**Product**
A portable electric concrete mixer with a tilting drum, for gardens and small building sites.

**Who needs it, and why**
- Householders and small builders who mix concrete and mortar a barrow at a time.
- One person must fill, run, empty, rinse and move it.

**Goals**
- Batch: at least 50 L of wet concrete (1,200 N), mixed within 3 minutes.
- Filled by shovel over a lip no higher than 1.0 m.
- Empties on either side into a tub or low barrow with its rim 400 mm above ground.
- Holds itself while mixing and when stored mouth down.
- Tipping a 50 L batch takes at most 200 N at the hands in total. Releasing the drum takes at most 150 N and leaves both hands free to hold it.
- Stands firm on level ground with that batch at any tilt.

**Limits**
- Mass: 70 kg at most; one person wheels it over rough ground.
- Length 1.3 m; width 0.9 m, for garden gates; height 1.4 m with the drum in any position.

**Supply**
- 230 V, 50 Hz, at most 700 W, so that a small generator can run it.
- Takes the earthed coupler of an ordinary site lead (CEE 7, 4.8 mm pins at 19 mm).

**Environment and safety**
- Rain, rinsing water, cement dust and grit. Electrical parts to IP44.
- Must not restart by itself after a power cut or an overheated motor.
- Fingers kept out of the drive; other gaps between moving and fixed parts at least 25 mm (ISO 13854).

**Life**
- 500 hours of mixing.

**Volume and cost**
- 20,000 a year.
- Works cost at most 130 euros, for a shop price near 300 euros.

---

**What the batch asks of the drum**

Fifty litres must lie in a drum whose mouth is low enough for a shovel. I set the mouth 35° above level. The drum is 582 mm across inside and holds about 128 L in all; at that angle I reckon it takes 63 L, or 1,500 N, before it spills. I use 1,500 N as the load for strength.

Mix stops falling when it clings to the wall: √(9.81/0.291) = 5.8 rad/s, or 55 rpm. I aim at half of that, so that two blades can lift the mix and drop it.

**Height: shovel against tub**

The mouth's rim swings 400 mm from the tilt axis. With the axis 879 mm up, the loading lip stands at 917 mm, and the pouring lip at 481 mm when the mouth points 55° down. The tube that joins the two posts must pass between that lip and the tub. It is 36 mm thick and centred at 436 mm, so its underside is at 418 mm. The mouth swings past 25 mm above it; an axis 12 mm lower would leave only 13 mm, where fingers can be crushed.

**Keeping the motor still while the drum tips**

The motor could ride on the drum's carrier. Its 5.5 kg and its cord would then swing with every batch. Instead the last shaft of the drive lies on the tilt axis, inside a hollow pivot. Its bevel pinion meets a gear ring round the drum, and the teeth stay in mesh at every tilt.

**A hundred to one within 130 euros**

A 2,800 rpm motor needs about 100:1. A belt round the drum itself would give only some 25:1 from a 21 mm pulley. An enclosed gearbox would do it, but the cost limit rules it out. I use two cheap stages:

- A ribbed belt from a 21 mm pulley to a 220 mm one. At the belt's cords this is 225.8/23.4 = 9.65:1. The large pulley has a plain rim, as the belt wraps 261° of it.
- Cast iron gears, 12 teeth into 126, which is 10.5:1. The teeth stay as cast, at module 5 with 1.6 mm of backlash and 2 mm under the pinion's tips.

The drum turns at 2,800/101.3 = 27.6 rpm. At 90 Nm it takes 90 × 2.89 = 260 W, or 47% of the motor's 550 W input. Whether motor, belt and cast teeth leave that much is to be tested.

**Hanging the drum from one end**

The mouth must stay clear, so the drum turns on a spindle behind its floor. The batch sits roughly 0.25 m ahead of the spindle's neck; with the drum's own weight I estimate 430 Nm there. The C45 neck is 30 mm thick: 430,000/2,640 = 163 MPa. Two sealed 6007 bearings, 54 mm between centres, take about 8 kN each. At a rating of 16 kN that gives (16/8)³ = 8 million turns, or 4,800 hours.

A hub welded to a 1.5 mm floor alone would tear it by bending. So a pressed cone of 2 mm sheet joins the hub's inner end to the edge of the floor. The moment becomes a couple over 74 mm, 5.8 kN in the plane of each sheet. Round the 70 mm hub that is 5,800/(π × 35 × 1.5) = 35 MPa in the floor. The cone also shuts the mix out of the bearings.

A U of 42 × 3 mm S355 tube carries the spindle. It lies 29.5 mm behind the drum's floor and 25 mm behind the hub; 16 mm nearer, it would leave 13.5 mm at the floor. Its boss is 88 mm long and reaches up to the hub, so that the spindle's neck stays short. Each pivot bears about 880 N, 398 mm from the central boss: 350 Nm, or 104 MPa in bending, and about 140 MPa together with the twist.

**Hands, foot and lock**

A handwheel turns the U directly. A rim at 231 mm radius would put the hands about shoulder width apart, but it is too small. I estimate 51 Nm for 50 L in the mixing position and 59 Nm as it starts to pour, and leave out some 2 Nm that the U's tail takes off. The drive's last shaft turns on the same axis, so while it runs it can add 90/10.5 = 8.6 Nm. The small rim would then take 67.6/0.231 = 293 N, and holding 200 N needs a 338 mm radius. Friction adds to this when the drum is brought back up: at 0.15 in the greased pivots, 1,760 × 0.0208 × 0.15 = 5.5 Nm. So the rim runs at 370 mm: 73.1/0.37 = 198 N. Its spoke is 8 mm thick. If 200 N pushes one end sideways, that bends at 150 MPa, where 5 mm would reach 384 MPa and stay bent.

The lock is a 12 mm rod with its lower end bent into a pedal, so both hands stay on the wheel. A spring pushes its flat tip into one of five notches in a 4 mm disc. A drum filled to 63 L asks 65 + 8.6 = 74 Nm with the drive running, so I rate the lock at 75 Nm. There the tip takes 75/0.0515 = 1,460 N, 15.5 mm above its guide, and bends at about 170 MPa. The pedal's 13 mm stroke clears the 11 mm notch.

**Standing and rolling**

Two 40 mm square posts carry the pivots. They stand 28 mm clear of the U; 21 mm further in, they would leave 7 mm and catch fingers. One stands on a leg with a 208 mm foot, the other on a splayed trestle with two 204 mm wheels. Lifting the leg turns the mixer into a barrow. Under the drum the support reaches 226 mm to each side. With 1,200 N as far as 250 mm out, the common centre of mass lies 165 mm out.

**Water and live contacts**

The motor needs air, so its plastic cover has vents that face down and cannot be tight. The motor is IP44 itself. The backs of the switch, breaker and inlet lie in a sealed box of flame-retardant ABS. The no-volt switch's coil is fed through the motor's thermal protector, so either a power cut or overheating leaves the switch off.

**Processes at 20,000 a year**

- Drum halves and floor cone: deep drawn DC01, 1.5 mm for the bowl and 1.2 mm for the mouth cone. Press dies pay at this number, and there is no seam to weld. They need generous radii, and holes made after forming.
- Brackets, leg, blades and notched disc: stamped sheet. The U, handwheel rim and pedal rod: bent.
- Gears: sand cast, with draft. Only the ring's seat and threads and the pinion's bore, faces and keyway are machined.
- Pivots, hub and shafts: turned. The bores of hub and hollow pivot are finished after welding.
- Cover, switch box, wheels and large pulley: injection moulded.
- Welded groups are powder coated with their fits masked.

Motor, belt, bearings, electrical units and fasteners are bought.

**Order of assembly**

1. Weld, finish-bore and coat the groups.
2. Put spring and pedal rod in the leg; build the drum round its hub, spindle and gear ring.
3. Fit shaft and pinion in the hollow pivot.
4. Join leg, trestle and wheels to the frame; lower the U with its pivot supports onto the posts and bolt them.
5. Clamp the drum's spindle in the U, with shims that set the gear mesh.
6. Fit disc, handwheel, pulleys, motor and belt. Slide the motor down to tighten the belt, then close the wired cover.

**Check against the brief**

- Batch of 50 L: met, 63 L reckoned. The second mixing notch, on the far side at 20°, takes only 37 L.
- Three minutes: to be tested.
- Loading lip: met, 917 mm of the 1,000 mm allowed.
- 400 mm tub, either side: met, lip at 481 mm, tube at 418 mm. A taller barrow stops at the tube, and the last of the mix falls close to it; a trial pour must show whether any lands on it.
- Holds itself: met, with notches for mixing and for mouth down. With 50 L and the drive running, the lock bears about 60 Nm of its rated 75, and with 63 L it bears 74 Nm. Before release it must be tested at the rated load, or a full drum can get away from the hands. At about 170 MPa its S355 tip should bear this. While pouring on the near side the hands hold it.
- 200 N at the hands: not shown. The sum gives 138 N in the mixing position and about 160 N as it pours, or 198 N with the running drive and friction. That leaves only 2 N, on an estimated moment and friction, so the pull is to be tested with gritty pivots, and the rim must grow if it passes 200 N.
- 150 N to release: to be tested. The spring takes 118 N, but notch friction adds to it until the hands bear the batch.
- Standing firm: to be tested; the sum above leaves 61 mm.
- Mass: met, 62.7 kg of at most 70 kg.
- Wheeling by one person over rough ground: not shown. Where the hands grip and what they lift at the leg have to be worked out, then tried on the 204 mm wheels.
- Size: met, 1,240 mm long, 800 mm wide and 1,279 mm high at the worst tilt, against 1,300, 900 and 1,400 mm.
- Supply: met, 550 W where 700 W is allowed, and a collared CEE 7/4 inlet. The motor draws several times its running current as it starts, so starting on a small generator is to be tested.
- IP44: to be tested for the box's seal.
- No restart: met by the circuit.
- Fingers: the drive is covered, and the gear mesh is boxed in. The U keeps 25 mm or more from the posts and the drum's floor, and so does the mouth from the cross tube. Elsewhere the 25 mm gaps are missed in several places, among them 4 mm from the gear ring to the pivot at the handwheel and 10 mm from the notched disc to the lock's guide. Fingers can be crushed there, so before release every such gap must be opened to 25 mm or guarded. How to guard the ring's teeth all round, without a trough that fills with mix and grit, has to be worked out.
- 500 hours: to be tested. The hub bearings have margin; the gear teeth run dry in grit.
- Cost: not costed; the works cost has to be worked out against the 130 euros before release. The open cast gears, plain-rimmed pulley and pressed drum serve it.

Other weak spots: the posts have no spacers inside, so their bolts may only be drawn up snug until spacers are added; the axle's ends are open and need caps; the belt is tightened by hand, and needs a way to set its 200 N a strand; and the drum has no brake. How long it runs on, and what could stop it, has to be worked out.

The model still lacks the guards for the gear ring, the notched disc and the other narrow gaps, a drum brake, spacers in the posts, caps for the axle's ends, and a way to set the belt's pull.

design.py (build123d, millimetres) builds the pieces and their assembly, and ends with product, the parts list, where each made piece names the folder of its shop programs. Its other words: bodies: what moves as one, the first standing still; joins: how the copies of a body hold; joints: a tree, each at 0 in the pose drawn; after: joints that move first; holds_by: the pair that keeps a setting, or hand, or load; stops: copies that meet at the end of a range; couples: gears, screws, belts and cables; springs: their two ends; cables: drawn only; order: each copy with the way it comes from, and how far; show: about six seconds of the product at work; in_place: wound, tied or threaded where it sits; carries: the load of its use; yearly: how many are made in a year; spec: the ratings, loads, sizes and flows of such a product. Part 1 of 2:

FILE: design.py
"""Tilting-drum concrete mixer, 125 L, 230 V."""
from math import acos, asin, atan2, copysign, cos, degrees, hypot, pi, radians, sin, sqrt, tan

from build123d import *


# Stand
POST_X, POST, POST_WALL, POST_R = 426, 40, 2, 4
POST_FOOT, POST_TOP, AXIS_Z = 412, 848, 879
CROSS_Z, CROSS_D, CROSS_WALL = 436, 36, 2.5  # thinner than the posts, so that its welds fit between the cheeks; the mouth passes 25 above it
SHEET, BEND_R, M8_CLEAR = 3, 3, 9
WASHER_T, SPRING_WASHER_T = 1.6, 2  # M8
CHEEK = POST / 2 + 0.4  # inside of the channels that clasp the posts
WEB = POST / 2 + SHEET  # back of those channels
LEG_TOP, JOINT_BOLTS, CROSS_BOLT = 542, (447, 510), 479
FOOT_L, FOOT_W, FOOT_H = 208, 52, 30
HEAD_FOOT, HEAD_KNEE, HEAD_TOP, HEAD_REACH, HEAD_BOLT_X = 382, 436, 532, 43, -6
SPACER_Z, SPACER_D, SPACER_WALL = 399, 22, 1.5
SPLAY, STRUT_T, STRUT_W, STRUT_D = 40, 2, (58, 30), (32, 22)  # widths and depths: at the head, at the axle
BEAD_R, BEAD_DEPTH, BEAD_ENDS = 4, 2.5, (24, 380)
AXLE_X, AXLE_D, AXLE_WALL, AXLE_L, COLLAR_D = 413, 25, 2.5, 772, 35
WHEEL_D, WHEEL_W, WHEEL_Y, WHEEL_WALL, WHEEL_RIBS, WHEEL_RIB = 204, 46, 344, 3.6, 8, 2.6
WHEEL_BORE, WHEEL_HUB, WHEEL_HUB_L, WHEEL_RING = 25.8, 33, 50, 45
WHEEL_WASHER, WHEEL_WASHER_Y = (38, 25.4, 2), WHEEL_Y + WHEEL_HUB_L / 2 + 0.1  # outside, bore, thickness; it lies snug between hub and split pin
SPLIT_PIN, SPLIT_PIN_TURN = 4, 50
SPLIT_PIN_Y = WHEEL_WASHER_Y + WHEEL_WASHER[2] + SPLIT_PIN / 2
STRUT_L = (HEAD_KNEE - WHEEL_D / 2 - AXLE_D / 2) / cos(radians(SPLAY))

# Pivots and yoke; x counts from the drum's axis, z along it from the tilt axis
TILT = 35  # the mouth above level
BUSH_D, BUSH_BORE, BUSH_L, BUSH_X = 56, 42, 40, 403
SADDLE_TOP = AXIS_Z - sqrt((BUSH_D / 2) ** 2 - CHEEK**2)
LOCK_SADDLE_FOOT, LOCK_BOLTS = 798, ((3, 838), (-5, 814))
DRIVE_SADDLE_FOOT, DRIVE_BOLTS = 606, ((0, 657), (0, 822))
YOKE_D, YOKE_WALL, YOKE_X, YOKE_Z, YOKE_R, YOKE_SHORT = 42, 3, 357, -292, 165, 16
BOSS_D, BOSS_L, BOSS_BORE = 50, 88, 30
JOURNAL, PIVOT_X, PIVOT_SHOULDER = BUSH_BORE - 0.5, 331, BUSH_X - 1  # greased, with play for the welding
TRUNNION_END, TRUNNION_BORE, TRUNNION_LIP = 457, 22, 3  # the lip shields the inner bearing from grit
STUB_X, STUB_STEP, STUB_END, STUB_PIN_X, STUB_PIN = 335, 444, 505, 489, 8
GUARD_T, GUARD_W, GUARD_Z, GUARD_GAP = 2, 108, (-47, 22, 60), 4  # heights of its floor, sides and end wall; gap to the drum
EDGE = 1  # chamfer on turned pieces

# Handwheel and lock. A full batch tips the drum forward with 65 Nm, or 88 N for each hand at the rim.
# The lock is rated 75 Nm. Its friction keeps the pedal from going down until the hands have taken the load.
SLEEVE_D, SLEEVE_BORE, SLEEVE_X = 34, 25, (451, 508)
DISC_R, DISC_T, NOTCH_R, NOTCH_W, NOTCH_CORNER = 57, 4, 46, 10, 1
NOTCHES = (0, -50, -125, -200, 135)  # tilts: mix, upright, mix and pour on the far side, mouth down
POUR = 90  # on the near side the hands hold it while it pours
SPOKE_W, SPOKE_T, SPOKE_BOLT, CARRIER_L, SPOKE_FLAT, SPOKE_DISH, SPOKE_TURN = 40, 8, 35, 100, 124, 5, 32
RING_R, RING_D, RING_WALL = 370, 22, 1.5
RING_RISE = SPOKE_T / 2 + (RING_R - SPOKE_FLAT / 2) * tan(radians(SPOKE_DISH)) + (SPOKE_T + RING_D) / 2 / cos(radians(SPOKE_DISH))
ROD_X, ROD_D, ROD_BEND, PEDAL_Z, PEDAL_L, STROKE = 468, 12, 18, 105, 112, 13
GUIDE_W, GUIDE_X, GUIDE_PLAY, UPPER_GUIDE_Z, LOWER_GUIDE_Z, GUIDE_DROP = 30, 482, 0.8, 812, 220, 26
LOCK_GUIDE_W, LOCK_GUIDE_T, LOCK_GUIDE_X = 34, 4, 486
SPRING_D, SPRING_WIRE, SPRING_COILS, SPRING_L, SPRING_FREE = 23, 2.3, 6, 44, 53  # 48 N locked, 118 N with the pedal down
ROD_TOP, TIP_L = AXIS_Z - NOTCH_R, 46  # the flat tip runs in the lock guide's slot, and keeps the pedal from swinging
TIP_T, TIP_RUN_OUT = NOTCH_W - 1, 6  # its flats are milled, as a hammered tip would spread too wide
ROD_PIN, ROD_PIN_L, SEAT_T = 4, 20, 2.5
STOP_PIN_Z = UPPER_GUIDE_Z + STROKE + ROD_PIN / 2  # this pin stands out toward the post, and ends the stroke
SEAT_PIN_Z = LOWER_GUIDE_Z + SPRING_L + SEAT_T + ROD_PIN / 2

# Drum; radii are the inside of the sheet
DRUM_T, CONE_T, DRUM_R, DRUM_TURN = 1.5, 1.2, 291, 120  # the bowl bears the batch, and is the thicker
FLANGE_R, FLANGE_BEND, SEAT_Z = 326, 7.5, 62
SCREWS, SCREW_R, SCREW_START = 10, 312, 18
KNEE_Z, KNEE_BEND, MOUTH_R, MOUTH_Z = 212, 20, 198, 342
CURL_R, CURL = 4.5, 300  # the rim is curled outward until its edge is tucked in
FLOOR_Z, FLOOR_R, DISH, CORNER_R = -240, 152, 42, 105  # dished floor
PAD_R, PAD_TOP_R, PAD_T, PAD_BEND = FLOOR_R - 8, 43, 2, 8  # the floor disc: a pressed cone that closes the hub and braces it to the floor's knee
PAD_VENT, PAD_VENT_R = 4, 60  # the hollow under it breathes through the floor
BLADE_R, BLADE_Z, BLADE_OFF, BLADE_FOOT, BLADE_W, PRONG = 220, 140, 22, 40, 46, (170, 150)
BLADE_HOLE, FOOT_HOLE = 12, 8.5  # DIN 603 M8: its square neck lies in the foot's square hole
FOOT_GAP = 0.45  # a blade's flat foot rests on its edges in the drum's curve

# Seals. The flange tightens steel on steel, at spacer washers, and leaves its gasket SEAL_GAP.
SEAL_GAP, SPACER_HOLE = WASHER_T, 16.5
GASKET_T = 2.5  # closed-cell foam, squeezed 36%
SEAL_T = 2  # leather under the blades' nuts, squeezed 20%
CONE_Z = SEAT_Z + DRUM_T + SEAL_GAP

# Hub and spindle
BIG_BEARING, SMALL_BEARING = (35, 62, 14), (15, 32, 9)  # 6007 and 6002: bore, outside, width
HUB_D, HUB_RELIEF = 70, 56  # a tube, welded into floor and floor disc, and bored afterwards
HUB_CLIP, TRUNNION_CLIP = (65, 2.15), (33.7, 1.3)  # DIN 472 grooves for 62 and 32
FLOOR_HOLE = HUB_D + 0.4
HUB_BORE, TRUNNION_SEAT = BIG_BEARING[1] - 0.02, SMALL_BEARING[1] + 0.01  # N7 and H7
HUB_MOUTH = FLOOR_Z - 6
SPINDLE_COLLAR, SPINDLE_SPAN, SPINDLE_TAP, SPINDLE_TAP_L, SHIMS = 42, 40, 12, 30, 2  # the shims set the gears' mesh
LOWER_BEARING = HUB_MOUTH + 7
UPPER_BEARING = LOWER_BEARING + BIG_BEARING[2] + SPINDLE_SPAN
HUB_SHOULDER = UPPER_BEARING + BIG_BEARING[2]
HUB_TOP = HUB_SHOULDER + 5
SPINDLE_SHOULDER, SPINDLE_END = YOKE_Z + BOSS_L / 2 + SHIMS, YOKE_Z - BOSS_L / 2 + 3

# Bevel gears, 10.5 : 1; the teeth are given at the middle of the face, and run toward the crossing of the axes
MODULE, RING_TEETH, PINION_TEETH, PRESSURE, SHIFT, BACKLASH = 5, 126, 12, 20, 0.35, 1.6
PITCH_R, PINION_R = MODULE * RING_TEETH / 2, MODULE * PINION_TEETH / 2
GEAR_BORE, GEAR_R, GEAR_BACK, GEAR_LEDGE, GEAR_RIM, GEAR_TOP, GEAR_BOSS = 300, 336, 46, 322, 327, 67, 20
PINION_X, PINION_TIP, PINION_ROOT = (301, 330), 35.5, 25.5
GEAR_TAP_L, GEAR_DRILL_L, CAST_DRAFT = 13.5, 16, 2
GEAR_STOCK, TIP_PLAY = 1.5, 2  # milled off the flange's seat; left under the tips for run-out

# Belt drive, about 10 : 1
SHAFT_D, SHAFT_MIDDLE, SHAFT_X, SHAFT_PLAY = 15, 18, (297.5, 487.5), 0.03
SHAFT_BEARINGS, SHAFT_SHIM = (PIVOT_X + TRUNNION_LIP, 443), 2
SHAFT_CLIP = (14.3, 1.1)  # DIN 471 groove for 15
KEY, KEY_L, KEY_DEPTH, KEYWAY = 5, 20, 3, 9.8  # DIN 6885 A
BELT_X, BELT_RIBS, RIB_PITCH, RIB_ANGLE, RIB_H, BELT_BACK = 471, 6, 2.34, 40, 1.7, 1.8  # ISO 9982 section PJ
BELT_BITE = 0.2  # tightened to 200 N a strand, it carries over twice the 85 N that mixing needs
PULLEY_D, PULLEY_W, PULLEY_WALL, PULLEY_HUB, PULLEY_RIBS = 220, 20, 3, 36, 8
INSERT_AF, INSERT_L, INSERT_WAIST = 27, 26, (27, 4)
DRIVER_D, DRIVER_L, DRIVER_SCREW, GROOVE_DEPTH, GROOVE_FLOOR = 21, (10, 18), 13, 2, 0.5
MOTOR_Z, MOTOR_X, MOTOR_D, MOTOR_L = 724, 493, 120, 135
MOTOR_SHAFT, MOTOR_SPIGOT, MOTOR_PCD, MOTOR_FLAT = 11, 60, 75, 4.5  # IEC 63 B14 face; a mixer motor's shaft, with a flat
BRACKET_H, BRACKET_LEG, BRACKET_IN, BRACKET_OUT = 76, 52, 52, 82  # the legs end low, 14 clear of the belt at any setting

# Drive housing; its pieces have z along the tilt axis and y upward
PLATE_X, PLATE_T, PLATE_R, FIELD_R, FIELD_RISE, FIELD_SLOPE, PLATE_HOLE = POST_X + WEB, 2, 136, 104, 4, 30, 46
HOUSING_Z = (736, AXIS_Z)  # centres of the two round ends
MOTOR_BOLT_Y, MOTOR_BOLT_Z, MOTOR_SLOT = 70, 710, 30
COVER_X, COVER_WALL, COVER_R, COVER_TAPER = 451, 3, 136, 4.8
LIP_R, LIP_H, CREASE, CREASE_EDGE, BARREL_H, BARREL_EDGE = 140, 15, 80, 4, 214, 7
HOOD_R, HOOD_Z, HOOD_H, HOOD_EDGE = 108, 890, 169, 24  # it stands back from the crease with the barrel's taper, and so meets the barrel in a level step
CROWN_W, CROWN_STEP = 116, 2
POCKET_Z, POCKET_W, POCKET_FLOOR = 900, 45, 126
SWITCH_Y, SWITCH_CUT, PLINTH, PLINTH_H = -69, (42, 22), (54, 34), 24
BREAKER_Y, BREAKER_CUT = -13, (22, 14)
INLET_Y, INLET_CUT, INLET_BAY, INLET_FLANGE, INLET_PITCH = 44, 37, 68, (64, 64, 3), 56
VENTS, VENT_PITCH, VENT_W, VENT_L = 21, 5.5, 8, 32
COVER_SCREW_R, COVER_BOSS, COVER_PILOT, COVER_PILOT_L = 130, 7.6, 3.3, 36
RIM_X = PLATE_X + FIELD_RISE
EARTH = (45, 660 - AXIS_Z)  # earth stud

# Cooling: air rises through the vents, a baffle leads it into the fan, and it leaves downward at the belt's end
BAFFLE_Z, BAFFLE_T, BAFFLE_R, BAFFLE_HOLE, BAFFLE_SCREW_R = MOTOR_X + MOTOR_L + 2 - COVER_X, 2, 117, 78, 90
OUTLETS, OUTLET_PITCH, OUTLET_W, OUTLET_L, OUTLET_Z = 6, 13, 8, 56, 50
SMALL_BOSS, SMALL_PILOT, SMALL_PILOT_L, SMALL_CLEAR = 7, 2.8, 12.5, 4  # for tapping screws 3.5

# The cover is vented, so the live tabs lie in a sealed box behind the switch's trough
BOX_END, BOX_W, BOX_BAY, BOX_H, BOX_WALL, BOX_RIM, BOX_CORNER, BOX_DRAFT = -97, 46, 70, 54, 2, 4, 7, 1
BOX_BOSS, BOX_SCREW = 8, (-34, 16)
BOX_GASKET, BOX_GAP = 2, 1.3  # closed-cell foam, squeezed 35% when the bosses seat
GLAND_D, GLAND_DEPTH, CORD_D = 16, 32, 8

UP, DOWN = (Align.CENTER, Align.CENTER, Align.MIN), (Align.CENTER, Align.CENTER, Align.MAX)
OVER = Rot(180, 0, 0)


def polar(r, angle):
    return r * cos(radians(angle)), r * sin(radians(angle))


def tube(d, bore, length):
    with BuildPart() as part:
        Cylinder(d / 2, length, align=UP)
        Hole(bore / 2)
    return part.part


def turned(*steps):
    """A stepped shaft along z, from (diameter, from, to) of each step, with both ends chamfered."""
    with BuildPart() as part:
        for d, start, end in steps:
            with Locations((0, 0, start)):
                Cylinder(d / 2, end - start, align=UP)
        ends = part.edges().filter_by(GeomType.CIRCLE).group_by(Axis.Z)
        chamfer(ends[0] + ends[-1], EDGE / 2)
    return part.part


def revolved(*points):
    with BuildPart() as part:
        with BuildSketch(Plane.XZ):
            Polygon(*points, align=None)
        revolve(axis=Axis.Z)
    return part.part


def folded(points, width, t=SHEET):
    """A strip whose middle follows points in the XZ plane, with the shop's bend radius at each corner."""
    with BuildPart() as part:
        with BuildSketch(Plane.XZ):
            with BuildLine():
                FilletPolyline(*points, radius=max(BEND_R, t) + t / 2)
            trace(line_width=t)
        extrude(amount=width / 2, both=True)
    return part.part


# ---------------------------------------------------------------- stand

def post(bolts, cross_bolts=()):
    with BuildPart() as part:
        with BuildSketch(Plane.XY.offset(POST_FOOT)):
            RectangleRounded(POST, POST, POST_R)
            RectangleRounded(POST - 2 * POST_WALL, POST - 2 * POST_WALL, POST_R - POST_WALL, mode=Mode.SUBTRACT)
        extrude(amount=POST_TOP - POST_FOOT)
        with Locations(*[Plane.XZ * Pos(x, z) for x, z in bolts], *[Plane.YZ * Pos(0, z) for z in cross_bolts]):
            Hole(M8_CLEAR / 2)
    return part.part


LEG_BOLTS = [(0, z) for z in JOINT_BOLTS]
HEAD_BOLTS = [(HEAD_BOLT_X, z) for z in JOINT_BOLTS]


def make_lock_post():
    return post([*LEG_BOLTS, *LOCK_BOLTS])


def make_drive_post():
    return post([*HEAD_BOLTS, *DRIVE_BOLTS], [CROSS_BOLT])


def make_cross_tube():
    return tube(CROSS_D, CROSS_D - 2 * CROSS_WALL, 2 * POST_X - POST)


def channel(foot, top, cheek, bolts):
    """A folded channel round a post, its web on the +x side. cheek: the free outline of its sides, from foot to top."""
    with BuildPart() as part:
        with BuildSketch():
            with Locations((WEB - POST, 0)):
                RectangleRounded(2 * POST, 2 * (CHEEK + SHEET), BEND_R + SHEET)
            with Locations((-POST / 2 - POST, 0)):
                RectangleRounded(4 * POST, 2 * CHEEK, BEND_R, mode=Mode.SUBTRACT)
        extrude(amount=top)
        with BuildSketch(Plane.XZ):
            Polygon((WEB, top), *cheek[::-1], (POST / 2 - BEND_R, foot), (WEB, foot), align=None)
        extrude(amount=POST, both=True, mode=Mode.INTERSECT)
        with Locations(*[Plane.XZ * Pos(x, z) for x, z in bolts]):
            Hole(M8_CLEAR / 2)
    return part.part


def make_leg():
    return channel(SHEET, LEG_TOP, [(-POST / 2, SHEET), (-POST / 2, LEG_TOP)], LEG_BOLTS)


def make_foot():
    heel = -POST / 2 - BEND_R - SHEET / 2
    return folded([(heel, FOOT_H), (heel, SHEET / 2), (heel - SHEET / 2 + FOOT_W, SHEET / 2)], FOOT_L)


def make_rod_guide():
    x, z = WEB + SHEET / 2, LOWER_GUIDE_Z - SHEET / 2
    with BuildPart() as guide:
        add(folded([(x, LOWER_GUIDE_Z - GUIDE_DROP), (x, z), (GUIDE_X - POST_X, z)], GUIDE_W))
        with Locations((ROD_X - POST_X, 0, z)):
            Hole((ROD_D + GUIDE_PLAY) / 2, SHEET)
    return guide.part


def make_lock_saddle():
    foot = UPPER_GUIDE_Z - LOCK_GUIDE_T - SHEET
    return channel(foot, SADDLE_TOP, [(-2, LOCK_SADDLE_FOOT), (-POST / 2, LOCK_SADDLE_FOOT), (-POST / 2, SADDLE_TOP)], LOCK_BOLTS)


def make_lock_guide():
    with BuildPart() as guide:
        with BuildSketch() as outline:
            with Locations((WEB, 0)):
                Rectangle(LOCK_GUIDE_X - POST_X - WEB, LOCK_GUIDE_W, align=(Align.MIN, Align.CENTER))
            fillet(outline.vertices().group_by(Axis.X)[-1], 2 * LOCK_GUIDE_T)
            with Locations((ROD_X - POST_X, 0)):
                RectangleRounded(ROD_D + GUIDE_PLAY, TIP_T + GUIDE_PLAY, LOCK_GUIDE_T / 2, mode=Mode.SUBTRACT)
        extrude(amount=-LOCK_GUIDE_T)
    return guide.part


def make_drive_saddle():
    with BuildPart() as saddle:
        add(channel(DRIVE_SADDLE_FOOT, SADDLE_TOP, [(-POST / 2, DRIVE_SADDLE_FOOT), (-POST / 2, SADDLE_TOP)], DRIVE_BOLTS))
        with Locations(Plane.YZ * Pos(0, AXIS_Z)):
            Hole(PLATE_HOLE / 2)
    return saddle.part


def make_trestle_head():
    with BuildPart() as head:
        add(channel(HEAD_FOOT, HEAD_TOP, [(-HEAD_REACH, HEAD_FOOT), (-HEAD_REACH, HEAD_KNEE), (-POST / 2, HEAD_TOP)], HEAD_BOLTS))
        with Locations(Plane.YZ * Pos(0, CROSS_BOLT)):
            Hole(M8_CLEAR / 2)
    return head.part


def make_trestle_spacer():
    return tube(SPACER_D, SPACER_D - 2 * SPACER_WALL, 2 * CHEEK)


def strut_form(inset):
    """The body that a strut's outside (inset 0) or inside (inset STRUT_T) wraps: y runs down the strut, z out of its back."""
    half = lambda y: (STRUT_W[0] + (STRUT_W[1] - STRUT_W[0]) * y / STRUT_L) / 2 - inset
    start, end = -POST / 2, STRUT_L + POST / 2
    with BuildPart() as form:
        with BuildSketch(Plane.XY.offset(-inset)):
            Polygon((-half(start), start), (half(start), start), (half(end), end), (-half(end), end), align=None)
        extrude(amount=inset - 2 * STRUT_D[0])
        fillet(form.edges().group_by(Axis.Z)[-1].sort_by(SortBy.LENGTH)[-2:], 2 * STRUT_T - inset)
        r, rise = BEAD_R + inset, BEAD_R - BEAD_DEPTH
        with BuildSketch(Plane.XY.offset(rise)):
            with Locations((0, sum(BEAD_ENDS) / 2)):
                SlotCenterToCenter(BEAD_ENDS[1] - BEAD_ENDS[0], 2 * r, rotation=90)
            split(bisect_by=Plane.YZ)
        revolve(axis=Axis((0, 0, rise), (0, 1, 0)), mode=Mode.SUBTRACT)  # stiffening bead
    return form.part


def make_trestle_strut():
    slope, back, lap = tan(radians(SPLAY)), 2 * STRUT_T, AXLE_D / 2
    with BuildPart() as strut:
        add(strut_form(0))
        add(strut_form(STRUT_T), mode=Mode.SUBTRACT)
        with BuildSketch(Plane.YZ):  # upright at the head; the back stands on the axle, and the sides lap it
            Polygon((-1 / slope, 1), (STRUT_D[0] / slope, -STRUT_D[0]), (STRUT_L + lap - STRUT_D[1] * slope, -STRUT_D[1]),
                    (STRUT_L + lap - back * slope, -back), (STRUT_L - back * slope, -back), (STRUT_L + slope, 1), align=None)
        extrude(amount=STRUT_W[0], both=True, mode=Mode.INTERSECT)
    return strut.part


def make_axle():
    with BuildPart() as axle:
        with Locations((0, 0, -AXLE_L / 2)):
            add(tube(AXLE_D, AXLE_D - 2 * AXLE_WALL, AXLE_L))
        chamfer(axle.edges().filter_by(GeomType.CIRCLE).sort_by(SortBy.RADIUS)[:2], EDGE)  # the open ends are deburred
        with Locations(*[Plane.YZ * Pos(0, side * SPLIT_PIN_Y) for side in (-1, 1)]):
            Hole(SPLIT_PIN / 2)
    return axle.part


def make_axle_collar():
    return tube(COLLAR_D, AXLE_D + 0.4, SHEET)

def ribbed_half(rim_d, width, hub_d, hub_l, bore, wall, ribs, rib):
    """The upper half of a moulded wheel: rim, middle web, hub and ribs, drafted from z = 0."""
    r, h, lean = rim_d / 2, width / 2, tan(radians(1))
    with BuildPart() as half:
        add(revolved((bore / 2, 0), (r, 0), (r - h * lean, h - 1), (r - h * lean - 1, h), (r - wall + h * lean, h), (r - wall, wall / 2 + 1), (r - wall - 1, wall / 2),
                     (hub_d / 2 + 1, wall / 2), (hub_d / 2, wall / 2 + 1), (hub_d / 2 - hub_l / 2 * lean, hub_l / 2), (bore / 2 + bore * 0.009, hub_l / 2)))
        with BuildSketch():
            with PolarLocations((hub_d + rim_d - wall) / 4 - 1, ribs):
                Rectangle((rim_d - wall - hub_d) / 2, rib)
        extrude(amount=h - 2, taper=0.7)
    return half.part


def make_wheel():
    with BuildPart() as wheel:
        add(ribbed_half(WHEEL_D, WHEEL_W, WHEEL_HUB, WHEEL_HUB_L, WHEEL_BORE, WHEEL_WALL, WHEEL_RIBS, WHEEL_RIB))
        r, h = WHEEL_RING / 2, WHEEL_W / 2
        add(revolved((r - 3, 0), (r, 0), (r - 0.4, h), (r - 2.6, h)))
        mirror(about=Plane.XY)
    return wheel.part


# ---------------------------------------------------------------- yoke and lock

def make_bush():
    with BuildPart() as bush:
        add(tube(BUSH_D, BUSH_BORE, BUSH_L))
        chamfer(bush.edges().filter_by(GeomType.CIRCLE), EDGE / 2)
    return bush.part

def make_yoke_arm():
    with BuildPart() as arm:
        with BuildLine(Plane.XZ):
            FilletPolyline((YOKE_X, -YOKE_SHORT), (YOKE_X, YOKE_Z), (YOKE_SHORT, YOKE_Z), radius=YOKE_R)
        with BuildSketch(Plane.XY.offset(-YOKE_SHORT)):
            with Locations((YOKE_X, 0)):
                Circle(YOKE_D / 2)
                Circle(YOKE_D / 2 - YOKE_WALL, mode=Mode.SUBTRACT)
        sweep()
        with Locations(Plane.YZ.offset(YOKE_X), (0, 0, YOKE_Z)):  # both ends are coped
            Hole(BOSS_D / 2, YOKE_D)
    return arm.part


def make_yoke_boss():
    with BuildPart() as boss:
        add(tube(BOSS_D, BOSS_BORE, BOSS_L))
        chamfer(boss.edges().filter_by(GeomType.CIRCLE), EDGE / 2)
    return boss.part


TRUNNION_STEPS = (BOSS_D, PIVOT_X, PIVOT_SHOULDER), (JOURNAL, PIVOT_SHOULDER, TRUNNION_END)
TRUNNION_GROOVE = SHAFT_BEARINGS[1] + SMALL_BEARING[2] + 0.2  # the shaft and its bearings float by that much
STUB_STEPS = (BOSS_D, STUB_X, PIVOT_SHOULDER), (JOURNAL, PIVOT_SHOULDER, STUB_STEP), (SLEEVE_BORE - 0.3, STUB_STEP, STUB_END)


def make_trunnion():
    with BuildPart() as trunnion:
        add(turned(*TRUNNION_STEPS))
        Hole(TRUNNION_BORE / 2, TRUNNION_END)
        with Locations((0, 0, TRUNNION_END)):  # one bore takes both bearings
            Hole(TRUNNION_SEAT / 2, TRUNNION_END - SHAFT_BEARINGS[0])
        with Locations((0, 0, TRUNNION_GROOVE)):
            Cylinder(TRUNNION_CLIP[0] / 2, TRUNNION_CLIP[1], align=UP, mode=Mode.SUBTRACT)
    return trunnion.part


def make_stub():
    with BuildPart() as stub:
        add(turned(*STUB_STEPS))
        with Locations(Plane.YZ * Pos(0, STUB_PIN_X)):
            Hole(STUB_PIN / 2)
    return stub.part


def make_pinion_guard():
    """A box round the pinion, with z along its shaft. The drum closes one end; the other end's wall also covers the teeth where they mesh."""
    (floor, side, top), bend = GUARD_Z, BEND_R + GUARD_T / 2
    x, wall, drum = (GUARD_W - GUARD_T) / 2, GEAR_R + GUARD_GAP + GUARD_T / 2, DRUM_R + DRUM_T + GUARD_GAP
    edge, arm = sqrt(drum**2 - x**2), sqrt((YOKE_D / 2) ** 2 - (YOKE_X - wall - GUARD_T / 2) ** 2)
    with BuildPart() as guard:
        with Locations((0, (floor + bend + side) / 2)):
            add(folded([(-x, edge), (-x, wall), (x, wall), (x, edge)], side - floor - bend, GUARD_T))
        add(folded([(top, wall), (floor, wall), (floor, drum)], 2 * (x - bend), GUARD_T), rotation=(0, 0, 90))
        with Locations((0, 0, wall)):  # it fits round the trunnion and the yoke's arm
            Hole(BOSS_D / 2 + 0.1, GUARD_T)
        with Locations((0, 0, YOKE_X - YOKE_D / 2 - 1)):
            Box(2 * arm + 0.1, GUARD_W, YOKE_D, align=(Align.CENTER, Align.MAX, Align.MIN), mode=Mode.SUBTRACT)
    return guard.part


def make_sleeve():
    with BuildPart() as sleeve:
        add(turned((SLEEVE_D, *SLEEVE_X)))
        Hole(SLEEVE_BORE / 2, SLEEVE_X[1])
        with Locations(Plane.YZ * Pos(0, STUB_PIN_X)):
            Hole(STUB_PIN / 2)
    return sleeve.part


def make_index_disc():
    with BuildPart() as disc:
        with BuildSketch() as outline:
            Circle(DISC_R)
            with Locations(*[Rot(0, 0, -tilt) * Pos(0, -NOTCH_R) for tilt in NOTCHES]):
                Rectangle(NOTCH_W, DISC_R, align=(Align.CENTER, Align.MAX), mode=Mode.SUBTRACT)
            fillet([v for v in outline.vertices() if abs(v.Y) > 0.01], NOTCH_CORNER)
            Circle(SLEEVE_D / 2 + 0.2, mode=Mode.SUBTRACT)
        extrude(amount=DISC_T / 2, both=True)
    return disc.part


def make_carrier():
    with BuildPart() as carrier:
        with BuildSketch():
            RectangleRounded(CARRIER_L, SPOKE_W, 3)
            with GridLocations(2 * SPOKE_BOLT, 0, 2, 1):
                Circle(M8_CLEAR / 2, mode=Mode.SUBTRACT)
        extrude(amount=SPOKE_T)
    return carrier.part


def make_spoke():
    flat, end = SPOKE_FLAT / 2, RING_R + 4
    z, rise = SPOKE_T / 2, (end - flat) * tan(radians(SPOKE_DISH))
    with BuildPart() as spoke:
        add(folded([(-end, z + rise), (-flat, z), (flat, z), (end, z + rise)], SPOKE_W, SPOKE_T))
        with GridLocations(2 * SPOKE_BOLT, 0, 2, 1):
            Hole(M8_CLEAR / 2)
    return spoke.part


def make_handwheel_rim():
    with BuildPart() as rim:
        Torus(RING_R, RING_D / 2)
        Torus(RING_R, RING_D / 2 - RING_WALL, mode=Mode.SUBTRACT)
    return rim.part


def make_pedal_rod():
    with BuildPart() as rod:
        with BuildLine(Plane.YZ):
            FilletPolyline((0, ROD_TOP), (0, PEDAL_Z), (-PEDAL_L, PEDAL_Z), radius=ROD_BEND)
        with BuildSketch(Plane.XY.offset(ROD_TOP)):
            Circle(ROD_D / 2)
        sweep()
        chamfer(rod.faces().filter_by(GeomType.PLANE).edges(), EDGE)
        with BuildSketch(Plane.YZ):
            with Locations((0, ROD_TOP)), GridLocations(TIP_T + 2 * TIP_RUN_OUT, 0, 2, 1):
                SlotOverall(2 * TIP_L, 2 * TIP_RUN_OUT, rotation=90)
        extrude(amount=ROD_D, both=True, mode=Mode.SUBTRACT)
        with Locations(*[Plane.YZ * Pos(0, z) for z in (STOP_PIN_Z, SEAT_PIN_Z)]):
            Hole(ROD_PIN / 2, ROD_D)
    return rod.part


def make_spring():
    return tube(SPRING_D, SPRING_D - 2 * SPRING_WIRE, SPRING_L)


# ---------------------------------------------------------------- drum

def dish_z(r):
    return FLOOR_Z + (r - FLOOR_R) * tan(radians(DISH))


def bowl_line(out):
    """The bowl from the floor's hole to the flange's edge, so far out from its inside."""
    floor, wall, flange, dish = FLOOR_Z - out, DRUM_R + out, SEAT_Z + DRUM_T - out, radians(DISH)
    with BuildLine() as line:
        FilletPolyline((FLOOR_HOLE / 2, floor), (FLOOR_R + out * tan(dish / 2), floor), (wall, dish_z(wall) - out / cos(dish)), (wall, flange), (FLANGE_R, flange),
                       radius=(KNEE_BEND + out, CORNER_R + out, FLANGE_BEND - out))
    return line.wire()


def cone_wall(out):
    """The cone from the flange's edge to where the rim's curl begins, so far out from its inside."""
    inward, rise = DRUM_R - MOUTH_R, MOUTH_Z - KNEE_Z
    lean = atan2(inward, rise) + asin(CURL_R / hypot(inward, rise))
    neck = Vector(MOUTH_R, MOUTH_Z) - Vector(cos(lean), sin(lean)) * (CURL_R - out)
    with BuildLine() as line:
        FilletPolyline((FLANGE_R, CONE_Z + out), (DRUM_R + out, CONE_Z + out), (DRUM_R + out, KNEE_Z + out * tan(lean / 2)), neck, radius=(FLANGE_BEND - out, KNEE_BEND + out))
    return line.wire()


def pad_line(out):
    """The floor disc from its middle to its edge, so far up from its underside."""
    slope = atan2(HUB_TOP - FLOOR_Z, PAD_R - PAD_TOP_R)
    with BuildLine() as line:
        FilletPolyline((0, HUB_TOP + out), (PAD_TOP_R + out * tan(slope / 2), HUB_TOP + out), (PAD_R + out * sin(slope), FLOOR_Z + out * cos(slope)), radius=PAD_BEND + out)
    return line.wire()


def drawn(line, t):
    """A round shell along the middle of its sheet."""
    with BuildPart() as part:
        with BuildSketch(Plane.XZ):
            trace(line, line_width=t)
        revolve(axis=Axis.Z)
    return part.part


def drum_half(line, t, spots):
    """A shell with the holes for the flange's screws and the blades."""
    with BuildPart() as part:
        add(drawn(line, t))
        with Locations((0, 0, CONE_Z)), PolarLocations(SCREW_R, SCREWS, SCREW_START):
            Hole(M8_CLEAR / 2, FLANGE_BEND)
        with Locations(*spots):
            Hole(BLADE_HOLE / 2, SHEET)
    return part.part


# where the blades are bolted: on the sheet's inside, z pointing into the drum
FLOOR_SPOTS = [Rot(0, 0, turn) * Pos(BLADE_R, 0, dish_z(BLADE_R)) * Rot(0, -DISH, 0) for turn in (0, 180)]
WALL_SPOTS = [Rot(0, 0, turn) * Pos(DRUM_R, 0, BLADE_Z) * Rot(0, -90, 0) for turn in (0, 180)]


def make_bowl():
    with BuildPart() as bowl:
        add(drum_half(bowl_line(DRUM_T / 2), DRUM_T, FLOOR_SPOTS))
        with Locations((0, PAD_VENT_R, FLOOR_Z)):
            Hole(PAD_VENT / 2, SHEET)
    return bowl.part


def make_cone():
    wall = cone_wall(CONE_T / 2)
    return drum_half(wall + JernArc(wall @ 1, wall % 1, CURL_R - CONE_T / 2, -CURL), CONE_T, WALL_SPOTS)


def make_drum_gasket():
    with BuildPart() as gasket:
        add(tube(2 * FLANGE_R, 2 * (DRUM_R + FLANGE_BEND), GASKET_T))
        with PolarLocations(SCREW_R, SCREWS, SCREW_START):
            Hole(SPACER_HOLE / 2)
    return gasket.part


def make_floor_disc():
    with BuildPart() as disc:
        add(drawn(pad_line(PAD_T / 2), PAD_T))
        Cylinder(PAD_R, -4 * FLOOR_Z, mode=Mode.INTERSECT)  # the edge is trimmed along the press's stroke
    return disc.part


def make_blade():
    spots, rise = (FLOOR_SPOTS[0], WALL_SPOTS[0]), FOOT_GAP + SHEET + BEND_R
    heel, toe, low, high = [(p.X, p.Z) for p in ((spot * Pos(side * BLADE_FOOT / 2, 0, rise)).position for spot in spots for side in (-1, 1))]
    crotch = (PRONG[0] + BLADE_W / 2, 0)
    with BuildPart() as blade:
        with BuildSketch(Plane.XZ.offset(BLADE_OFF - SHEET)) as fork:
            Polygon(heel, toe, (toe[0] - 8, toe[1] + 10), (low[0] - 12, low[1]), low, high, (high[0] - BLADE_W, high[1]), crotch,
                    (PRONG[0] + BLADE_W / 4, PRONG[1]), (PRONG[0] - BLADE_W / 2, PRONG[1]), (heel[0] - 21, heel[1] + 25), align=None)
            fillet([v for v in fork.vertices() if v.Y in (0, PRONG[1])], 5)
        extrude(amount=SHEET)
        x, z = SHEET / 2 - BLADE_OFF, FOOT_GAP + SHEET / 2
        foot = Rot(0, 0, 90) * folded([(x, rise + SHEET), (x, z), (BLADE_OFF - SHEET - BEND_R, z)], BLADE_FOOT)
        with Locations(*spots):
            add(foot)
            Box(FOOT_HOLE, FOOT_HOLE, 2 * rise, mode=Mode.SUBTRACT)
    return blade.part


def make_hub():
    with BuildPart() as hub:
        add(turned((HUB_D, HUB_MOUTH, HUB_TOP)))
        with Locations((0, 0, HUB_MOUTH)):
            Hole(HUB_RELIEF / 2, HUB_TOP - HUB_MOUTH)
            Hole(HUB_BORE / 2, HUB_SHOULDER - HUB_MOUTH)
        with Locations((0, 0, LOWER_BEARING)):
            Cylinder(HUB_CLIP[0] / 2, HUB_CLIP[1], align=DOWN, mode=Mode.SUBTRACT)
    return hub.part


SPINDLE_STEPS = ((BOSS_BORE - 0.05, SPINDLE_END, SPINDLE_SHOULDER), (BIG_BEARING[0] + 0.01, SPINDLE_SHOULDER, LOWER_BEARING + BIG_BEARING[2]),
                 (SPINDLE_COLLAR, LOWER_BEARING + BIG_BEARING[2], UPPER_BEARING), (BIG_BEARING[0] + 0.01, UPPER_BEARING, HUB_SHOULDER + EDGE))


def make_spindle():
    with BuildPart() as spindle:
        add(turned(*SPINDLE_STEPS))
        with Locations((0, 0, SPINDLE_END)):
            Hole(SPINDLE_TAP / 2, SPINDLE_TAP_L)
            Hole(10.2 / 2, SPINDLE_TAP_L + 5)
    return spindle.part


def ring_gear_blank():
    """The ring gear as cast."""
    seat, bore = SEAT_Z + GEAR_STOCK, GEAR_RIM - GEAR_STOCK
    lean, cone = tan(radians(CAST_DRAFT)), (PINION_R - (1 - SHIFT) * MODULE) / PITCH_R
    drop, ledge, rim = (GEAR_BACK - PINION_R) * lean + 0.2, (seat - GEAR_BACK) * lean, (GEAR_TOP - GEAR_BACK) * lean
    with BuildPart() as ring:
        add(revolved((GEAR_BORE + drop, GEAR_BORE * cone), (GEAR_R - 3, GEAR_R * cone - 0.25), (GEAR_R, GEAR_BACK), (GEAR_R - rim, GEAR_TOP), (bore + 0.3, GEAR_TOP),
                     (bore, seat), (GEAR_LEDGE + ledge, seat), (GEAR_LEDGE, GEAR_BACK), (GEAR_BORE, GEAR_BACK)))
        fillet(ring.edges().group_by(Axis.Z)[-1], 2.5)
        fillet([e for e in ring.edges().filter_by(GeomType.CIRCLE) if round(e.radius, 3) == GEAR_LEDGE], 2)
        with BuildSketch(Plane.XY.offset(GEAR_BACK)):
            with PolarLocations(SCREW_R + 4, SCREWS, SCREW_START):
                RectangleRounded(GEAR_BOSS + 8, GEAR_BOSS, 6)
        extrude(amount=seat - GEAR_BACK, taper=CAST_DRAFT)
    gap = lambda z: pi * MODULE / 4 + BACKLASH / 4 + (PINION_R + SHIFT * MODULE - z) * tan(radians(PRESSURE))
    low, root = PINION_R - MODULE, PINION_TIP + TIP_PLAY
    corners = (gap(low), low), (gap(root - 1), root - 1), (gap(root) - 1, root)
    with BuildPart() as space:
        ConvexPolyhedron([Vector(PITCH_R, side * y, z) * x / PITCH_R for x in (GEAR_BORE - 2, GEAR_R + 2) for y, z in corners for side in (-1, 1)])
    return ring.part - [Rot(0, 0, 360 * k / RING_TEETH) * space.part for k in range(RING_TEETH)]


def make_ring_gear():
    with BuildPart() as ring:
        add(ring_gear_blank())
        with Locations((0, 0, SEAT_Z)):  # the flange's seat, milled true to the teeth
            Cylinder(GEAR_RIM, GEAR_TOP - SEAT_Z, align=UP, mode=Mode.SUBTRACT)
        with Locations((0, 0, SEAT_Z)), PolarLocations(SCREW_R, SCREWS, SCREW_START):
            CounterBoreHole(6.8 / 2, 8 / 2, GEAR_TAP_L, GEAR_DRILL_L)  # tapped M8
    return ring.part


def pinion_blank(start, end):
    base, involute = PINION_R * cos(radians(PRESSURE)), lambda a: tan(a) - a
    thick = MODULE * (pi / 2 + 2 * SHIFT * tan(radians(PRESSURE))) - BACKLASH / 2
    half = lambda r: degrees(thick / 2 / PINION_R + involute(radians(PRESSURE)) - involute(acos(base / r)))
    flank = [(r, half(r)) for r in (base + 1, PINION_R + 2, PINION_TIP)]
    root = flank[0][1] + 2  # the flanks spread below the involute, for draft
    with BuildSketch() as section:
        with BuildLine():
            for k in range(PINION_TEETH):
                mid, pitch = 90 + 360 * k / PINION_TEETH, 360 / PINION_TEETH
                for side in (-1, 1):
                    Line(polar(PINION_ROOT, mid + side * root), polar(flank[0][0], mid + side * flank[0][1]))
                    ThreePointArc(*[polar(r, mid + side * a) for r, a in flank])
                CenterArc((0, 0), PINION_TIP, mid - flank[2][1], 2 * flank[2][1])
                ThreePointArc(polar(PINION_ROOT, mid + root), polar(PINION_ROOT - 1, mid + pitch / 2), polar(PINION_ROOT, mid + pitch - root))
        make_face()
    return Solid.make_loft([Pos(0, 0, z) * section.wire().scale(z / PITCH_R, about=(0, 0, 0)) for z in (start, end)], ruled=True)


def keyed_bore(length):
    with BuildPart() as bore:
        with BuildSketch():
            Circle(SHAFT_D / 2)
            Rectangle(KEYWAY, KEY, align=(Align.MIN, Align.CENTER))
        extrude(amount=length, both=True)
    return bore.part


def make_pinion():
    with BuildPart() as pinion:
        add(pinion_blank(*PINION_X))
        add(keyed_bore(PINION_X[1] + 1), mode=Mode.SUBTRACT)
    return pinion.part


# ---------------------------------------------------------------- drive

INNER_SEAT, OUTER_SEAT = [(x, x + SMALL_BEARING[2]) for x in SHAFT_BEARINGS]
SHAFT_STEPS = ((SHAFT_D - SHAFT_PLAY, SHAFT_X[0], INNER_SEAT[0]), (SHAFT_D + 0.005, *INNER_SEAT), (SHAFT_MIDDLE, INNER_SEAT[1], OUTER_SEAT[0]),
               (SHAFT_D + 0.005, *OUTER_SEAT), (SHAFT_D - SHAFT_PLAY, OUTER_SEAT[1], SHAFT_X[1]))
SHAFT_GROOVES = PINION_X[0] - SHAFT_CLIP[1], BELT_X + INSERT_L / 2
KEY_X = sum(PINION_X) / 2, BELT_X


def make_pinion_shaft():
    with BuildPart() as shaft:
        add(turned(*SHAFT_STEPS))
        with Locations(*[(0, 0, z) for z in SHAFT_GROOVES]):
            add(tube(SHAFT_MIDDLE, *SHAFT_CLIP), mode=Mode.SUBTRACT)
        with BuildSketch(Plane.YZ.offset(SHAFT_D / 2 - KEY_DEPTH)):
            with Locations(*[(0, z) for z in KEY_X]):
                SlotOverall(KEY_L, KEY, rotation=90)
        extrude(amount=KEY, mode=Mode.SUBTRACT)
    return shaft.part


def insert_body():
    with BuildPart() as body:
        with BuildSketch():
            RegularPolygon(INSERT_AF / 2, 6, major_radius=False)
        extrude(amount=INSERT_L / 2, both=True)
        with Locations((0, 0, -INSERT_WAIST[1] / 2)):  # the waist holds it in the plastic
            add(tube(2 * INSERT_AF, *INSERT_WAIST), mode=Mode.SUBTRACT)
    return body.part


def make_pulley_insert():
    with BuildPart() as insert:
        add(insert_body())
        add(keyed_bore(INSERT_L), mode=Mode.SUBTRACT)
    return insert.part


def pulley_body():
    with BuildPart() as pulley:
        add(ribbed_half(PULLEY_D, PULLEY_W, PULLEY_HUB, PULLEY_W, 0, PULLEY_WALL, PULLEY_RIBS, WHEEL_RIB))
        mirror(about=Plane.XY)
    return pulley.part


def make_large_pulley():
    with BuildPart() as pulley:
        add(pulley_body())
        add(insert_body(), mode=Mode.SUBTRACT)
    return pulley.part


GROOVES = [(k - (BELT_RIBS - 1) / 2) * RIB_PITCH for k in range(BELT_RIBS)]


def groove_half(depth):
    """Half the width of a pulley groove, at a depth under the rim."""
    return GROOVE_FLOOR / 2 + (GROOVE_DEPTH - depth) * tan(radians(RIB_ANGLE / 2))


def make_small_pulley():
    r = DRIVER_D / 2
    with BuildPart() as pulley:
        add(turned((DRIVER_D, -DRIVER_L[0], DRIVER_L[1])))
        Hole(MOTOR_SHAFT / 2)
        with Locations(*[(0, 0, z) for z in GROOVES]):
            add(revolved(*[(r - depth, side * groove_half(depth)) for depth, side in ((GROOVE_DEPTH, -1), (-0.2, -1), (-0.2, 1), (GROOVE_DEPTH, 1))]), mode=Mode.SUBTRACT)
        with Locations(Plane.YZ.offset(r) * Pos(0, DRIVER_SCREW)):
            Hole(4 / 2, r)
    return pulley.part

def make_motor_bracket():
    x, top, foot = BRACKET_IN + SHEET / 2, MOTOR_X - PLATE_X - PLATE_T - SHEET / 2, SHEET / 2
    with BuildPart() as bracket:
        with Locations((0, (BRACKET_LEG - BRACKET_H) / 2)):
            add(folded([(-BRACKET_OUT, foot), (-x, foot), (-x, top), (x, top), (x, foot), (BRACKET_OUT, foot)], BRACKET_LEG))
        with BuildSketch(Plane.XY.offset(top)):
            RectangleRounded(2 * (BRACKET_IN - 2 * BEND_R), BRACKET_H, 6)
        extrude(amount=SHEET / 2, both=True)
        Hole(MOTOR_SPIGOT / 2 + 0.15)
        with PolarLocations(MOTOR_PCD / 2, 4, 45):
            Hole(5.5 / 2)
        with Locations((0, MOTOR_BOLT_Z - MOTOR_Z)), GridLocations(2 * MOTOR_BOLT_Y, 0, 2, 1):
            Hole(M8_CLEAR / 2, 2 * SHEET)
    return bracket.part


def oval(r, z=0, top=HOUSING_Z[1]):
    """The housing's outline at radius r; y counts from the tilt axis."""
    with BuildSketch(Plane.XY.offset(z)) as outline:
        with Locations((0, (HOUSING_Z[0] + top) / 2 - AXIS_Z)):
            SlotCenterToCenter(top - HOUSING_Z[0], 2 * r, rotation=90)
    return outline.sketch

COVER_SCREWS = [Pos(0, z - AXIS_Z) * Rot(0, 0, angle) * Pos(COVER_SCREW_R, 0)
                for z, angles in ((HOUSING_Z[0], (225, 315)), (sum(HOUSING_Z) / 2, (0, 180)), (HOUSING_Z[1], (45, 135))) for angle in angles]


def plate_form(inset):
    """What lies on the cover's side of the back plate's outer (inset 0) or inner (inset PLATE_T) face."""
    with BuildPart() as form:
        r = FIELD_R - inset * tan(radians(FIELD_SLOPE / 2))
        loft([oval(r, inset), oval(r + FIELD_RISE / tan(radians(FIELD_SLOPE)), inset + FIELD_RISE)], ruled=True)
        extrude(oval(PLATE_R + 20, inset + FIELD_RISE), amount=20 - inset)
    return form.part


def make_back_plate():
    with BuildPart() as plate:
        add(plate_form(0))
        add(plate_form(PLATE_T), mode=Mode.SUBTRACT)
        extrude(oval(PLATE_R), amount=20, both=True, mode=Mode.INTERSECT)
        Hole(PLATE_HOLE / 2)
        with Locations(*COVER_SCREWS, EARTH):
            Hole(4.5 / 2)
        with BuildSketch():
            with Locations((0, MOTOR_BOLT_Z - AXIS_Z)), GridLocations(2 * MOTOR_BOLT_Y, 0, 2, 1):
                SlotOverall(MOTOR_SLOT, M8_CLEAR, rotation=90)  # the motor slides down to tighten the belt
        extrude(amount=PLATE_T, mode=Mode.SUBTRACT)
    return plate.part


BARREL_Y, POCKET_Y = HOUSING_Z[0] - AXIS_Z, POCKET_Z - AXIS_Z
BAFFLE_SCREWS = [polar(BAFFLE_SCREW_R, angle) for angle in (90, 210, 330)]
INLET_SCREWS = [(INLET_Y + x * INLET_PITCH / 2, y * INLET_PITCH / 2) for x in (-1, 1) for y in (-1, 1)]
BOX_SCREWS = [*INLET_SCREWS, *[(BOX_SCREW[0], y * BOX_SCREW[1]) for y in (-1, 1)]]


def hood_form(inset):
    """The hood with the switch's trough: its outer body (inset 0), or the room in it (inset COVER_WALL)."""
    floor, depth = POCKET_FLOOR - inset, HOOD_H - POCKET_FLOOR + 1
    with BuildPart() as hood:
        extrude(oval(HOOD_R - inset, CREASE - inset, HOOD_Z), amount=HOOD_H - CREASE, taper=COVER_TAPER)
        fillet(hood.edges().group_by(Axis.Z)[-1], HOOD_EDGE - inset)
        with BuildSketch(Plane.XY.offset(CREASE - inset)):  # a raised band on its crown
            with Locations((0, POCKET_Y + HOOD_R)):
                Rectangle(CROWN_W - 2 * inset, HOOD_R)
        add(extrude(amount=HOOD_H, taper=1, mode=Mode.PRIVATE) & hood.part.moved(Pos(0, CROWN_STEP)))
        with BuildSketch(Plane.YZ):  # the switch lies sheltered in this trough
            with Locations((POCKET_Y, floor)):
                Polygon(*[(side * (POCKET_W / 2 + inset + z * 0.05), z) for side, z in ((-1, 0), (1, 0), (1, depth), (-1, depth))], align=None)
        extrude(amount=COVER_R, both=True, mode=Mode.SUBTRACT)
        with BuildSketch(Plane.XY.offset(floor)):  # on this plinth
            with Locations((SWITCH_Y, POCKET_Y)):
                RectangleRounded(PLINTH[0] - 2 * inset, PLINTH[1] - 2 * inset, 4 - inset)
        extrude(amount=PLINTH_H, taper=1.5)
        with BuildSketch(Plane.XY.offset(floor)):  # and the inlet in this bay
            with Locations((INLET_Y, POCKET_Y)):
                RectangleRounded(INLET_BAY + 2 * inset, INLET_BAY + 2 * inset, 4 + inset)
        extrude(amount=depth, taper=-2, mode=Mode.SUBTRACT)
    return hood.part


def cover_form(inset):
    """The cover's outer body (inset 0), or the room in it (inset COVER_WALL)."""
    r = lambda z: COVER_R - inset - z * tan(radians(COVER_TAPER))
    end = BARREL_H - inset
    with BuildPart() as barrel:
        with Locations((0, BARREL_Y)):
            Cone(r(0), r(end), end, align=UP)
        fillet(barrel.edges().group_by(Axis.Z)[-1], BARREL_EDGE - inset)
    with BuildPart() as form:
        extrude(oval(r(0)), amount=CREASE - inset, taper=COVER_TAPER)
        fillet(form.edges().group_by(Axis.Z)[-1], CREASE_EDGE - inset)
        add(barrel.part)
        extrude(oval(LIP_R - inset), amount=LIP_H - inset, taper=1.5)
        add(hood_form(inset))
    return form.part


def cover_bosses():
    with BuildPart() as bosses:
        with BuildSketch(Plane.XY.offset(RIM_X + PLATE_T - COVER_X)):
            with Locations(*COVER_SCREWS):
                Circle(COVER_BOSS / 2)
        extrude(amount=CREASE + 60, taper=-0.5)
        with Locations(*[Pos(0, 0, RIM_X + PLATE_T - COVER_X) * spot for spot in COVER_SCREWS]):
            Cone(COVER_PILOT / 2, COVER_PILOT / 2 - 0.2, COVER_PILOT_L, align=UP, mode=Mode.SUBTRACT)
        with Locations(*[(x, BARREL_Y + y, BAFFLE_Z + BAFFLE_T) for x, y in BAFFLE_SCREWS]):
            Cone(SMALL_BOSS / 2, SMALL_BOSS / 2 + 0.4, BARREL_H - BAFFLE_Z, align=UP)
            Cone(SMALL_PILOT / 2, SMALL_PILOT / 2 - 0.12, SMALL_PILOT_L, align=UP, mode=Mode.SUBTRACT)
    return bosses.part


def cover_windows():
    with BuildPart() as windows:
        with BuildSketch(Plane.XY.offset(BARREL_H - VENT_L)):  # air comes in from below
            with Locations((0, BARREL_Y)), PolarLocations(COVER_R - 14, VENTS, 270 - VENT_PITCH * (VENTS - 1) / 2, VENT_PITCH * VENTS):
                Rectangle(26, VENT_W)
        extrude(amount=VENT_L, taper=-1)
        with BuildSketch(Plane.XZ.offset(COVER_R - 20 - BARREL_Y)):  # and leaves downward
            with Locations((0, OUTLET_Z)), GridLocations(OUTLET_PITCH, 0, OUTLETS, 1):
                SlotOverall(OUTLET_L, OUTLET_W, rotation=90)
        extrude(amount=20, taper=-1)
        with BuildSketch(Plane.XY.offset(POCKET_FLOOR - COVER_WALL)):
            with Locations((BREAKER_Y, POCKET_Y)):
                RectangleRounded(*BREAKER_CUT, 1.5)
            with Locations((INLET_Y, POCKET_Y)):
                Circle(INLET_CUT / 2)
            with Locations((0, POCKET_Y)), Locations(*BOX_SCREWS):
                Circle(SMALL_CLEAR / 2)
        extrude(amount=COVER_WALL)
        with BuildSketch(Plane.XY.offset(POCKET_FLOOR + PLINTH_H)):
            with Locations((SWITCH_Y, POCKET_Y)):
                RectangleRounded(*SWITCH_CUT, 1.5)
        extrude(amount=-COVER_WALL)
    return windows.part


def make_cover():
    with BuildPart() as cover:
        add(cover_form(0))
        add(cover_form(COVER_WALL) - cover_bosses(), mode=Mode.SUBTRACT)
        add(cover_windows(), mode=Mode.SUBTRACT)
    return cover.part


def make_air_baffle():
    with BuildPart() as baffle:
        Cylinder(BAFFLE_R, BAFFLE_T, align=UP)
        with Locations((0, MOTOR_Z - HOUSING_Z[0])):  # the fan's cowl covers this hole at any setting of the belt
            Hole(BAFFLE_HOLE / 2)
        with Locations(*BAFFLE_SCREWS):
            Hole(SMALL_CLEAR / 2)
    return baffle.part


def box_outline(inset):
    with BuildSketch() as outline:
        with Locations((BOX_END, 0)):
            Rectangle(INLET_Y - BOX_END, BOX_W, align=(Align.MIN, Align.CENTER))
        with Locations((INLET_Y, 0)):
            Rectangle(BOX_BAY, BOX_BAY)
        fillet(outline.vertices().group_by(Axis.X)[0] + outline.vertices().filter_by(lambda v: abs(v.Y) > BOX_W / 2 + 1), BOX_CORNER)
        fillet(outline.vertices().filter_by(lambda v: abs(abs(v.Y) - BOX_W / 2) + abs(v.X - INLET_Y + BOX_BAY / 2) < 0.01), 2)
        offset(amount=-inset)
    return outline.sketch


GLAND_SPOT = Pos(INLET_Y, BOX_RIM - BOX_WALL - BOX_BAY / 2) * Rot(90 + BOX_DRAFT, 0, 0) * Pos(0, -GLAND_DEPTH)  # on the box's lower wall


def box_flutes(width, z):
    """The box's walls bend inward round each screw, from z to the floor."""
    with BuildPart() as flutes:
        with BuildSketch(Plane.XY.offset(z)):
            with Locations(*[(x, y + copysign(BOX_RIM, y)) for x, y in BOX_SCREWS]):
                SlotCenterToCenter(2 * BOX_RIM, width, rotation=90)
        extrude(amount=-BOX_H, taper=-BOX_DRAFT / 2)
    return flutes.part


def switch_box_body():
    with BuildPart() as room:
        extrude(box_outline(BOX_RIM), amount=BOX_WALL - BOX_H, taper=BOX_DRAFT)
        add(box_flutes(BOX_BOSS, 0), mode=Mode.SUBTRACT)
    with BuildPart() as box:
        extrude(box_outline(BOX_RIM - BOX_WALL), amount=-BOX_H, taper=BOX_DRAFT)
        extrude(box_outline(0), amount=-BOX_WALL)
        add(room.part, mode=Mode.SUBTRACT)
        add(box_flutes(BOX_BOSS - 2 * BOX_WALL, -SMALL_PILOT_L - 1), mode=Mode.SUBTRACT)
        with Locations(*[(x, y, BOX_GAP) for x, y in BOX_SCREWS]):
            Cylinder(BOX_CORNER - BOX_RIM - 0.1, BOX_GAP, align=DOWN)
            Cone(SMALL_PILOT / 2 - 0.12, SMALL_PILOT / 2, SMALL_PILOT_L, align=DOWN, mode=Mode.SUBTRACT)
    return box.part


def make_switch_box():
    with BuildPart() as box:
        add(switch_box_body())
        with Locations(GLAND_SPOT):
            Hole(GLAND_D / 2 + 0.1, 2 * BOX_WALL)
    return box.part


def make_box_gasket():
    with BuildPart() as gasket:
        extrude(box_outline(0) - box_outline(BOX_RIM), amount=BOX_GASKET)
    return gasket.part
